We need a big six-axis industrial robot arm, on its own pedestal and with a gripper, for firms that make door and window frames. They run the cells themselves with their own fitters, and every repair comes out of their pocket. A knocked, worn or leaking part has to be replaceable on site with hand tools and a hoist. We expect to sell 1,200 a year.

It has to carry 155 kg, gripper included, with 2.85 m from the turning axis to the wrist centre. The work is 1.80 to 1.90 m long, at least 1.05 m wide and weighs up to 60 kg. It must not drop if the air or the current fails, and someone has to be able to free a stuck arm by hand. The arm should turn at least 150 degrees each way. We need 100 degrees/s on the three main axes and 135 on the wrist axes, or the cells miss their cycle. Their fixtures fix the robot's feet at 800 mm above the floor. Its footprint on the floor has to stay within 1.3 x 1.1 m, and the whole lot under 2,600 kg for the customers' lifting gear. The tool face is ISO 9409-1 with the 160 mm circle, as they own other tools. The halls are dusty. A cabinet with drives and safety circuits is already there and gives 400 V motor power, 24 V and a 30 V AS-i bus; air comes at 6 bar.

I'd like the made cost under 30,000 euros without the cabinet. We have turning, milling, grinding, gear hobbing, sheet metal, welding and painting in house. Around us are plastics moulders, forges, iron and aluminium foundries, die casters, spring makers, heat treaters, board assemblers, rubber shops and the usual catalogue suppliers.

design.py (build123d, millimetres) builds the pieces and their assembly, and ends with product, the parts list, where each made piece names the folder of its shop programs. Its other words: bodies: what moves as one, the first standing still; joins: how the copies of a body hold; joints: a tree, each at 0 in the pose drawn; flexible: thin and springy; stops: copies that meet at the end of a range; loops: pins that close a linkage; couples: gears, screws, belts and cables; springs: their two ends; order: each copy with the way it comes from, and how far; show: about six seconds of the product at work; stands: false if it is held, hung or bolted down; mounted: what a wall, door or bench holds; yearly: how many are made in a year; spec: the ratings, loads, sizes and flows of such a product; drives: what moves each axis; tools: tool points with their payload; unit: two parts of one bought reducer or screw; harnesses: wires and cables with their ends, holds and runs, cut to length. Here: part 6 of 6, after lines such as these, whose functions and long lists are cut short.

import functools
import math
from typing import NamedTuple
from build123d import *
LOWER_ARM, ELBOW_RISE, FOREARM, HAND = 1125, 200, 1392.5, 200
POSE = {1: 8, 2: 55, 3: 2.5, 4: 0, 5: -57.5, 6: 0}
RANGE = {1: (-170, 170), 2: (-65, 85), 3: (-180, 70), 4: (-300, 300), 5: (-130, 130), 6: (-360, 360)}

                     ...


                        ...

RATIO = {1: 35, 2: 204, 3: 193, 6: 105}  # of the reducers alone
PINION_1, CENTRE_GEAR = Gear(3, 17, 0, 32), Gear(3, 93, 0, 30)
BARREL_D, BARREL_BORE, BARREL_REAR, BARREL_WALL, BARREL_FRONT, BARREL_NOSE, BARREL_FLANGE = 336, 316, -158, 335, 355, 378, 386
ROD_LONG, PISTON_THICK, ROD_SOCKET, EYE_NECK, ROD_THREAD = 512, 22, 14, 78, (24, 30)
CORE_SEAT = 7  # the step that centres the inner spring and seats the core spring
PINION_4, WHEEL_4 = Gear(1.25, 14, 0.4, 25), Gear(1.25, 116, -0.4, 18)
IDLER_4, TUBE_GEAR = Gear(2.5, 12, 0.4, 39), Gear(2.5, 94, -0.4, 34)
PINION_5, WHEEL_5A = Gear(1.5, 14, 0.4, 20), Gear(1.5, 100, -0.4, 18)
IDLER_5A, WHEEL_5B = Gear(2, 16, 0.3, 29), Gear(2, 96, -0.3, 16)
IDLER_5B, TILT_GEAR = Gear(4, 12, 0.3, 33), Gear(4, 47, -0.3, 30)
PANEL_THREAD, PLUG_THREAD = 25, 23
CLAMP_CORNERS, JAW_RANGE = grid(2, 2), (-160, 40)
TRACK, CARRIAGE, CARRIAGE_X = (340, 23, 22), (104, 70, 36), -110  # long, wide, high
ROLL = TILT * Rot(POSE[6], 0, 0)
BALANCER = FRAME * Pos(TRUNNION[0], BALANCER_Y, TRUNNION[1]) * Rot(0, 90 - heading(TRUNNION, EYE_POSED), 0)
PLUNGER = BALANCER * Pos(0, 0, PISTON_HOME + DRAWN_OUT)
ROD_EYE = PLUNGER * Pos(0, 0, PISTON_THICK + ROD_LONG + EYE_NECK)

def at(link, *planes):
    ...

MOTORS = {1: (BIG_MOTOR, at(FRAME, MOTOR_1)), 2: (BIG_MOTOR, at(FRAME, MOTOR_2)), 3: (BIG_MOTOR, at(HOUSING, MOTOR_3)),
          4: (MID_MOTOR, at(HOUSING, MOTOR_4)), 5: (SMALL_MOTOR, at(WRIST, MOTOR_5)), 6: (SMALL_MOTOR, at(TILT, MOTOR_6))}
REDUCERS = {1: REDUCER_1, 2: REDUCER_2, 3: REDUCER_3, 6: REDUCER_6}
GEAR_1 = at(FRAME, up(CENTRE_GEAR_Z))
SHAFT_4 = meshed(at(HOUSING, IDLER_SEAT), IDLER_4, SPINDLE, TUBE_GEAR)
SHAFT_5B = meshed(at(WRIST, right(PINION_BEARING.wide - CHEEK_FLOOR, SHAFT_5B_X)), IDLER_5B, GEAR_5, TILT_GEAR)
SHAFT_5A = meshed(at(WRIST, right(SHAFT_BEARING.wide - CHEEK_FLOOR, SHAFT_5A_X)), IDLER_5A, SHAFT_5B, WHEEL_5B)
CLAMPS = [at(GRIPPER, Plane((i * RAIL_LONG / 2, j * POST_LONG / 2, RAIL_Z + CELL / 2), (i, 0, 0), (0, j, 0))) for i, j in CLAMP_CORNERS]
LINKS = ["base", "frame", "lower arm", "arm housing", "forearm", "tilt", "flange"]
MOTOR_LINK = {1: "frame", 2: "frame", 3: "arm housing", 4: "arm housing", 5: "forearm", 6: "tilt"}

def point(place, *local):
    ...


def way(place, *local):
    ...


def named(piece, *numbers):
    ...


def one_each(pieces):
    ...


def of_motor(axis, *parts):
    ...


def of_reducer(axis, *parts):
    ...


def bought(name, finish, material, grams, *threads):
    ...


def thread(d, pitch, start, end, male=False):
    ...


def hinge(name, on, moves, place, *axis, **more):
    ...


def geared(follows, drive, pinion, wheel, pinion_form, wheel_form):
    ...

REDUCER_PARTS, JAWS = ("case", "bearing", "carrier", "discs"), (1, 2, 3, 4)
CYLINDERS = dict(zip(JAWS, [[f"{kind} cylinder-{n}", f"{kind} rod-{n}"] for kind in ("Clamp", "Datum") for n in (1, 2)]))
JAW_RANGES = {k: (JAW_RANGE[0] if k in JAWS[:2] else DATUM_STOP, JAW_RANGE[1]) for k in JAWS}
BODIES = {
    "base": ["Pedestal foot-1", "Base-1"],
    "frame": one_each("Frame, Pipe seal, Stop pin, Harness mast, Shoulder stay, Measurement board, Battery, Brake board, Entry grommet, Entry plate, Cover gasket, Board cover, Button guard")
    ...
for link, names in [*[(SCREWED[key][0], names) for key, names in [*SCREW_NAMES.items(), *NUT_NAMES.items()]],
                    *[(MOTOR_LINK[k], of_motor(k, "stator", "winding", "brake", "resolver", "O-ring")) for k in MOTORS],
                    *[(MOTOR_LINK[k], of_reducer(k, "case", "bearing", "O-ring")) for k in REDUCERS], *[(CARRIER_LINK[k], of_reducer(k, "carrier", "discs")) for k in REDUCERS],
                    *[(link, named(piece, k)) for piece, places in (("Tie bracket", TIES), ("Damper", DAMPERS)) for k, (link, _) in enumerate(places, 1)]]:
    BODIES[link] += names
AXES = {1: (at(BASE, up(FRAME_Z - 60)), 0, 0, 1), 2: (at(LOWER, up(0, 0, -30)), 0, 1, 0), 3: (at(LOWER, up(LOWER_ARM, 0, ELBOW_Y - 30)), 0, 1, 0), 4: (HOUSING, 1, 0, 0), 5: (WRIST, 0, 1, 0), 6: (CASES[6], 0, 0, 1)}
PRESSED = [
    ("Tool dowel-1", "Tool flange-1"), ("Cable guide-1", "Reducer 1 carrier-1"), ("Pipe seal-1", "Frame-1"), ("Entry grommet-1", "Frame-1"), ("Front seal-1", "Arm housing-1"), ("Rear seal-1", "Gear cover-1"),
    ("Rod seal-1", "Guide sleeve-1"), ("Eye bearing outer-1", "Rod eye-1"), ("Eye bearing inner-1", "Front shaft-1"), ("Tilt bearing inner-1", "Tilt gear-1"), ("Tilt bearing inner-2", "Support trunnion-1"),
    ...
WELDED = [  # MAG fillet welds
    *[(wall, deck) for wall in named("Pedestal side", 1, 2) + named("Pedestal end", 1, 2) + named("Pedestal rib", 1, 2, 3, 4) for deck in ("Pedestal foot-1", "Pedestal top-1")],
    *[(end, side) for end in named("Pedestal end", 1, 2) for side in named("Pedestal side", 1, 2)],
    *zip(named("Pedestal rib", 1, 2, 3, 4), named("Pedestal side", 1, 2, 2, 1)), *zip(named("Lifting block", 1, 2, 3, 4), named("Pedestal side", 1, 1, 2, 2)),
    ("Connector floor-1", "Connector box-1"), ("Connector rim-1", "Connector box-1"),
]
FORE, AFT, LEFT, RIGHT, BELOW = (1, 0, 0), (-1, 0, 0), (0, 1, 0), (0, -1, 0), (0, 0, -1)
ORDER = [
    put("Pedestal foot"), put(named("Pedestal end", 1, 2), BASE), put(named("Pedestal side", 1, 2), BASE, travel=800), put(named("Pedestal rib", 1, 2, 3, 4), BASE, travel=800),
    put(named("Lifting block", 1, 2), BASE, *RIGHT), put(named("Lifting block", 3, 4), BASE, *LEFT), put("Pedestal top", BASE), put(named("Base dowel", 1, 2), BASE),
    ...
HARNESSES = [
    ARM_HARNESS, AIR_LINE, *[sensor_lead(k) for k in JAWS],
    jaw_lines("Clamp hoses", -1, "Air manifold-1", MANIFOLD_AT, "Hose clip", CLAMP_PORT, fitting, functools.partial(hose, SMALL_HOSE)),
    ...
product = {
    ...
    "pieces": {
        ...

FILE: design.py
        "Work sensor": bought("diffuse photoelectric sensor 24 V with lead", "black plastic", "ABS", 20),
        "Chain end": bought("end bracket 10 mm with strain relief", "black plastic", "PA6-GF30", 10),
        "Bus splitter": bought("AS-i distributor, one M12 inlet and four M12 outlets", "black plastic", "PA6-GF30", 220),
        "Dress clamp": bought("rubber-lined pipe clamp DIN 3016, 15 mm", "zinc steel", "steel", 12),
        "Air manifold": bought("air manifold, one inlet and four outlets, with push-in fittings", "black plastic", "aluminium", 420),
        "Panel nut": bought("panel nut M25x1.5", "nickel", "brass", 14, thread(PANEL_THREAD, 1.5, 0, 6)),
    },
    "bodies": BODIES,
    "joins": [[*pair, "press"] for pair in PRESSED] + [[*pair, "weld"] for pair in WELDED] + [[name, "Brake board-1", "solder"] for name in named("Brake button", *range(1, 7))]
    + [[f"{clip}-{n}", f"Gripper post-{k}", "clamp"] for k, clip in enumerate(("Hose clip", "Cable clip"), 1) for n in (1, 2, 3, 4)],
    "joints": [
        *[hinge(f"axis {k}", LINKS[k - 1], LINKS[k], *AXES[k], range=[end - POSE[k] for end in RANGE[k]]) for k in AXES],
        hinge("balancer swing", "frame", "balancer", BALANCER, *LEFT),
        {**hinge("balancer stroke", "balancer", "rod", at(BALANCER, up(BARREL_WALL))), "type": "slide"},
        hinge("centre gear", "frame", "centre gear", GEAR_1),
        hinge("shaft 4", "arm housing", "shaft 4", SHAFT_4, *BELOW), hinge("shaft 5A", "forearm", "shaft 5A", SHAFT_5A, *BELOW), hinge("shaft 5B", "forearm", "shaft 5B", SHAFT_5B, *BELOW),
        *[hinge(f"rotor {k}", MOTOR_LINK[k], f"rotor {k}", place, 0, 0, 1 if k == 6 else -1) for k, (_, place) in MOTORS.items()],
        *[{**hinge(f"jaw {k}", "flange", f"jaw {k}", at(clamp, ahead(CARRIAGE_X, 0, TRACK[2] / 2))), "type": "slide", "range": list(JAW_RANGES[k])} for k, clamp in enumerate(CLAMPS, 1)],
    ],
    "stops": [{"joint": f"jaw {k}", "at": end, "between": CYLINDERS[k][::-1]} for k in JAWS for end in JAW_RANGES[k]],
    "loops": [{"between": ["rod", "lower arm"], "at": point(ROD_EYE), "axis": way(ROD_EYE, *LEFT)}],
    "springs": [{"copy": name, "from": ["rod", point(PLUNGER, 0, 0, PISTON_THICK + seat)], "to": ["balancer", point(BALANCER, 0, 0, BARREL_WALL)]}
                for name, seat in zip(one_each("Outer spring, Inner spring, Core spring"), (0, 0, CORE_SEAT))],
    "couples": [
        *[{"follows": "centre gear" if k == 1 else f"rotor {k}", "drive": f"axis {k}", "ratio": -RATIO[k] if k == 3 else RATIO[k], "between": of_reducer(k, "input", "carrier"), "unit": True} for k in REDUCERS],
        geared("rotor 1", "centre gear", "Pinion 1", "Centre gear", PINION_1, CENTRE_GEAR),
        geared("shaft 4", "axis 4", "Pinion shaft 4", "Tube gear", IDLER_4, TUBE_GEAR), geared("rotor 4", "shaft 4", "Pinion 4", "Wheel 4", PINION_4, WHEEL_4),
        geared("shaft 5B", "axis 5", "Pinion shaft 5B", "Tilt gear", IDLER_5B, TILT_GEAR), geared("shaft 5A", "shaft 5B", "Pinion shaft 5A", "Wheel 5B", IDLER_5A, WHEEL_5B),
        geared("rotor 5", "shaft 5A", "Pinion 5", "Wheel 5A", PINION_5, WHEEL_5A),
    ],
    # Rated torque is the motor's through its gearing, or the reducer's where that is less. The balancer takes up to 6600 N m off axis 2.
    # The big motors make 360 V at 2400 rpm; beyond that their field is weakened, and at the top speed of 3740 rpm half the peak is left. Motor 5 makes 340 V at its 4200 rpm.
    "drives": [{"joint": f"axis {k}", "by": of_motor(k, "stator", "rotor"), "rated": rated, "peak": peak, "speed": speed, "brake": True}
               for k, rated, peak, speed in ((1, 4000, 10000, 110), (2, 5700, 15000, 110), (3, 4900, 12000, 110), (4, 980, 2400, 190), (5, 980, 2400, 150), (6, 412, 1000, 210))]
    + [{"joint": f"jaw {k}", "by": CYLINDERS[k], "rated": pull, "peak": push, "speed": 300} for jaws, pull, push in ((JAWS[:2], 990, 1180), (JAWS[2:], 1680, 1870)) for k in jaws],
    "tools": [{"on": "Tool flange-1", "at": point(ROLL, HAND, 0, 0), "payload_kg": 155}],  # the gripper is part of these 155 kg, and doesn't come on top
    "harnesses": HARNESSES,
    "order": ORDER,
    "show": [
        {"move": {f"jaw {k}": JAW_RANGE[1] for k in JAWS}, "seconds": 0.4},
        {"move": {f"jaw {k}": JAW_RANGES[k][0] + 100 * (k in JAWS[:2]) for k in JAWS}, "seconds": 0.7},
        {"move": {"axis 2": -40, "axis 3": 5, "axis 5": 35}, "seconds": 1.1},
        {"move": {"axis 1": -50, "axis 2": -60, "axis 3": -5, "axis 4": 90, "axis 5": 100, "axis 6": -150}, "seconds": 1.4},
        {"move": {"axis 1": -100, "axis 2": -5, "axis 3": -15, "axis 4": 0, "axis 5": 110, "axis 6": -90}, "seconds": 1.4},
        {"move": {f"jaw {k}": -20 for k in JAWS}, "seconds": 0.4},
        {"move": {"axis 1": -40, "axis 2": -55, "axis 3": 10, "axis 5": 45, "axis 6": 0}, "seconds": 1.1},
        {"move": {"axis 1": 0, "axis 2": 0, "axis 3": 0, "axis 5": 0, **{f"jaw {k}": 0 for k in JAWS}}, "seconds": 1.1},
    ],
    "stands": False,
    "mounted": ["Pedestal foot-1"],
    "spec": {"grams": 1260000 + 720000 + 87000},
}
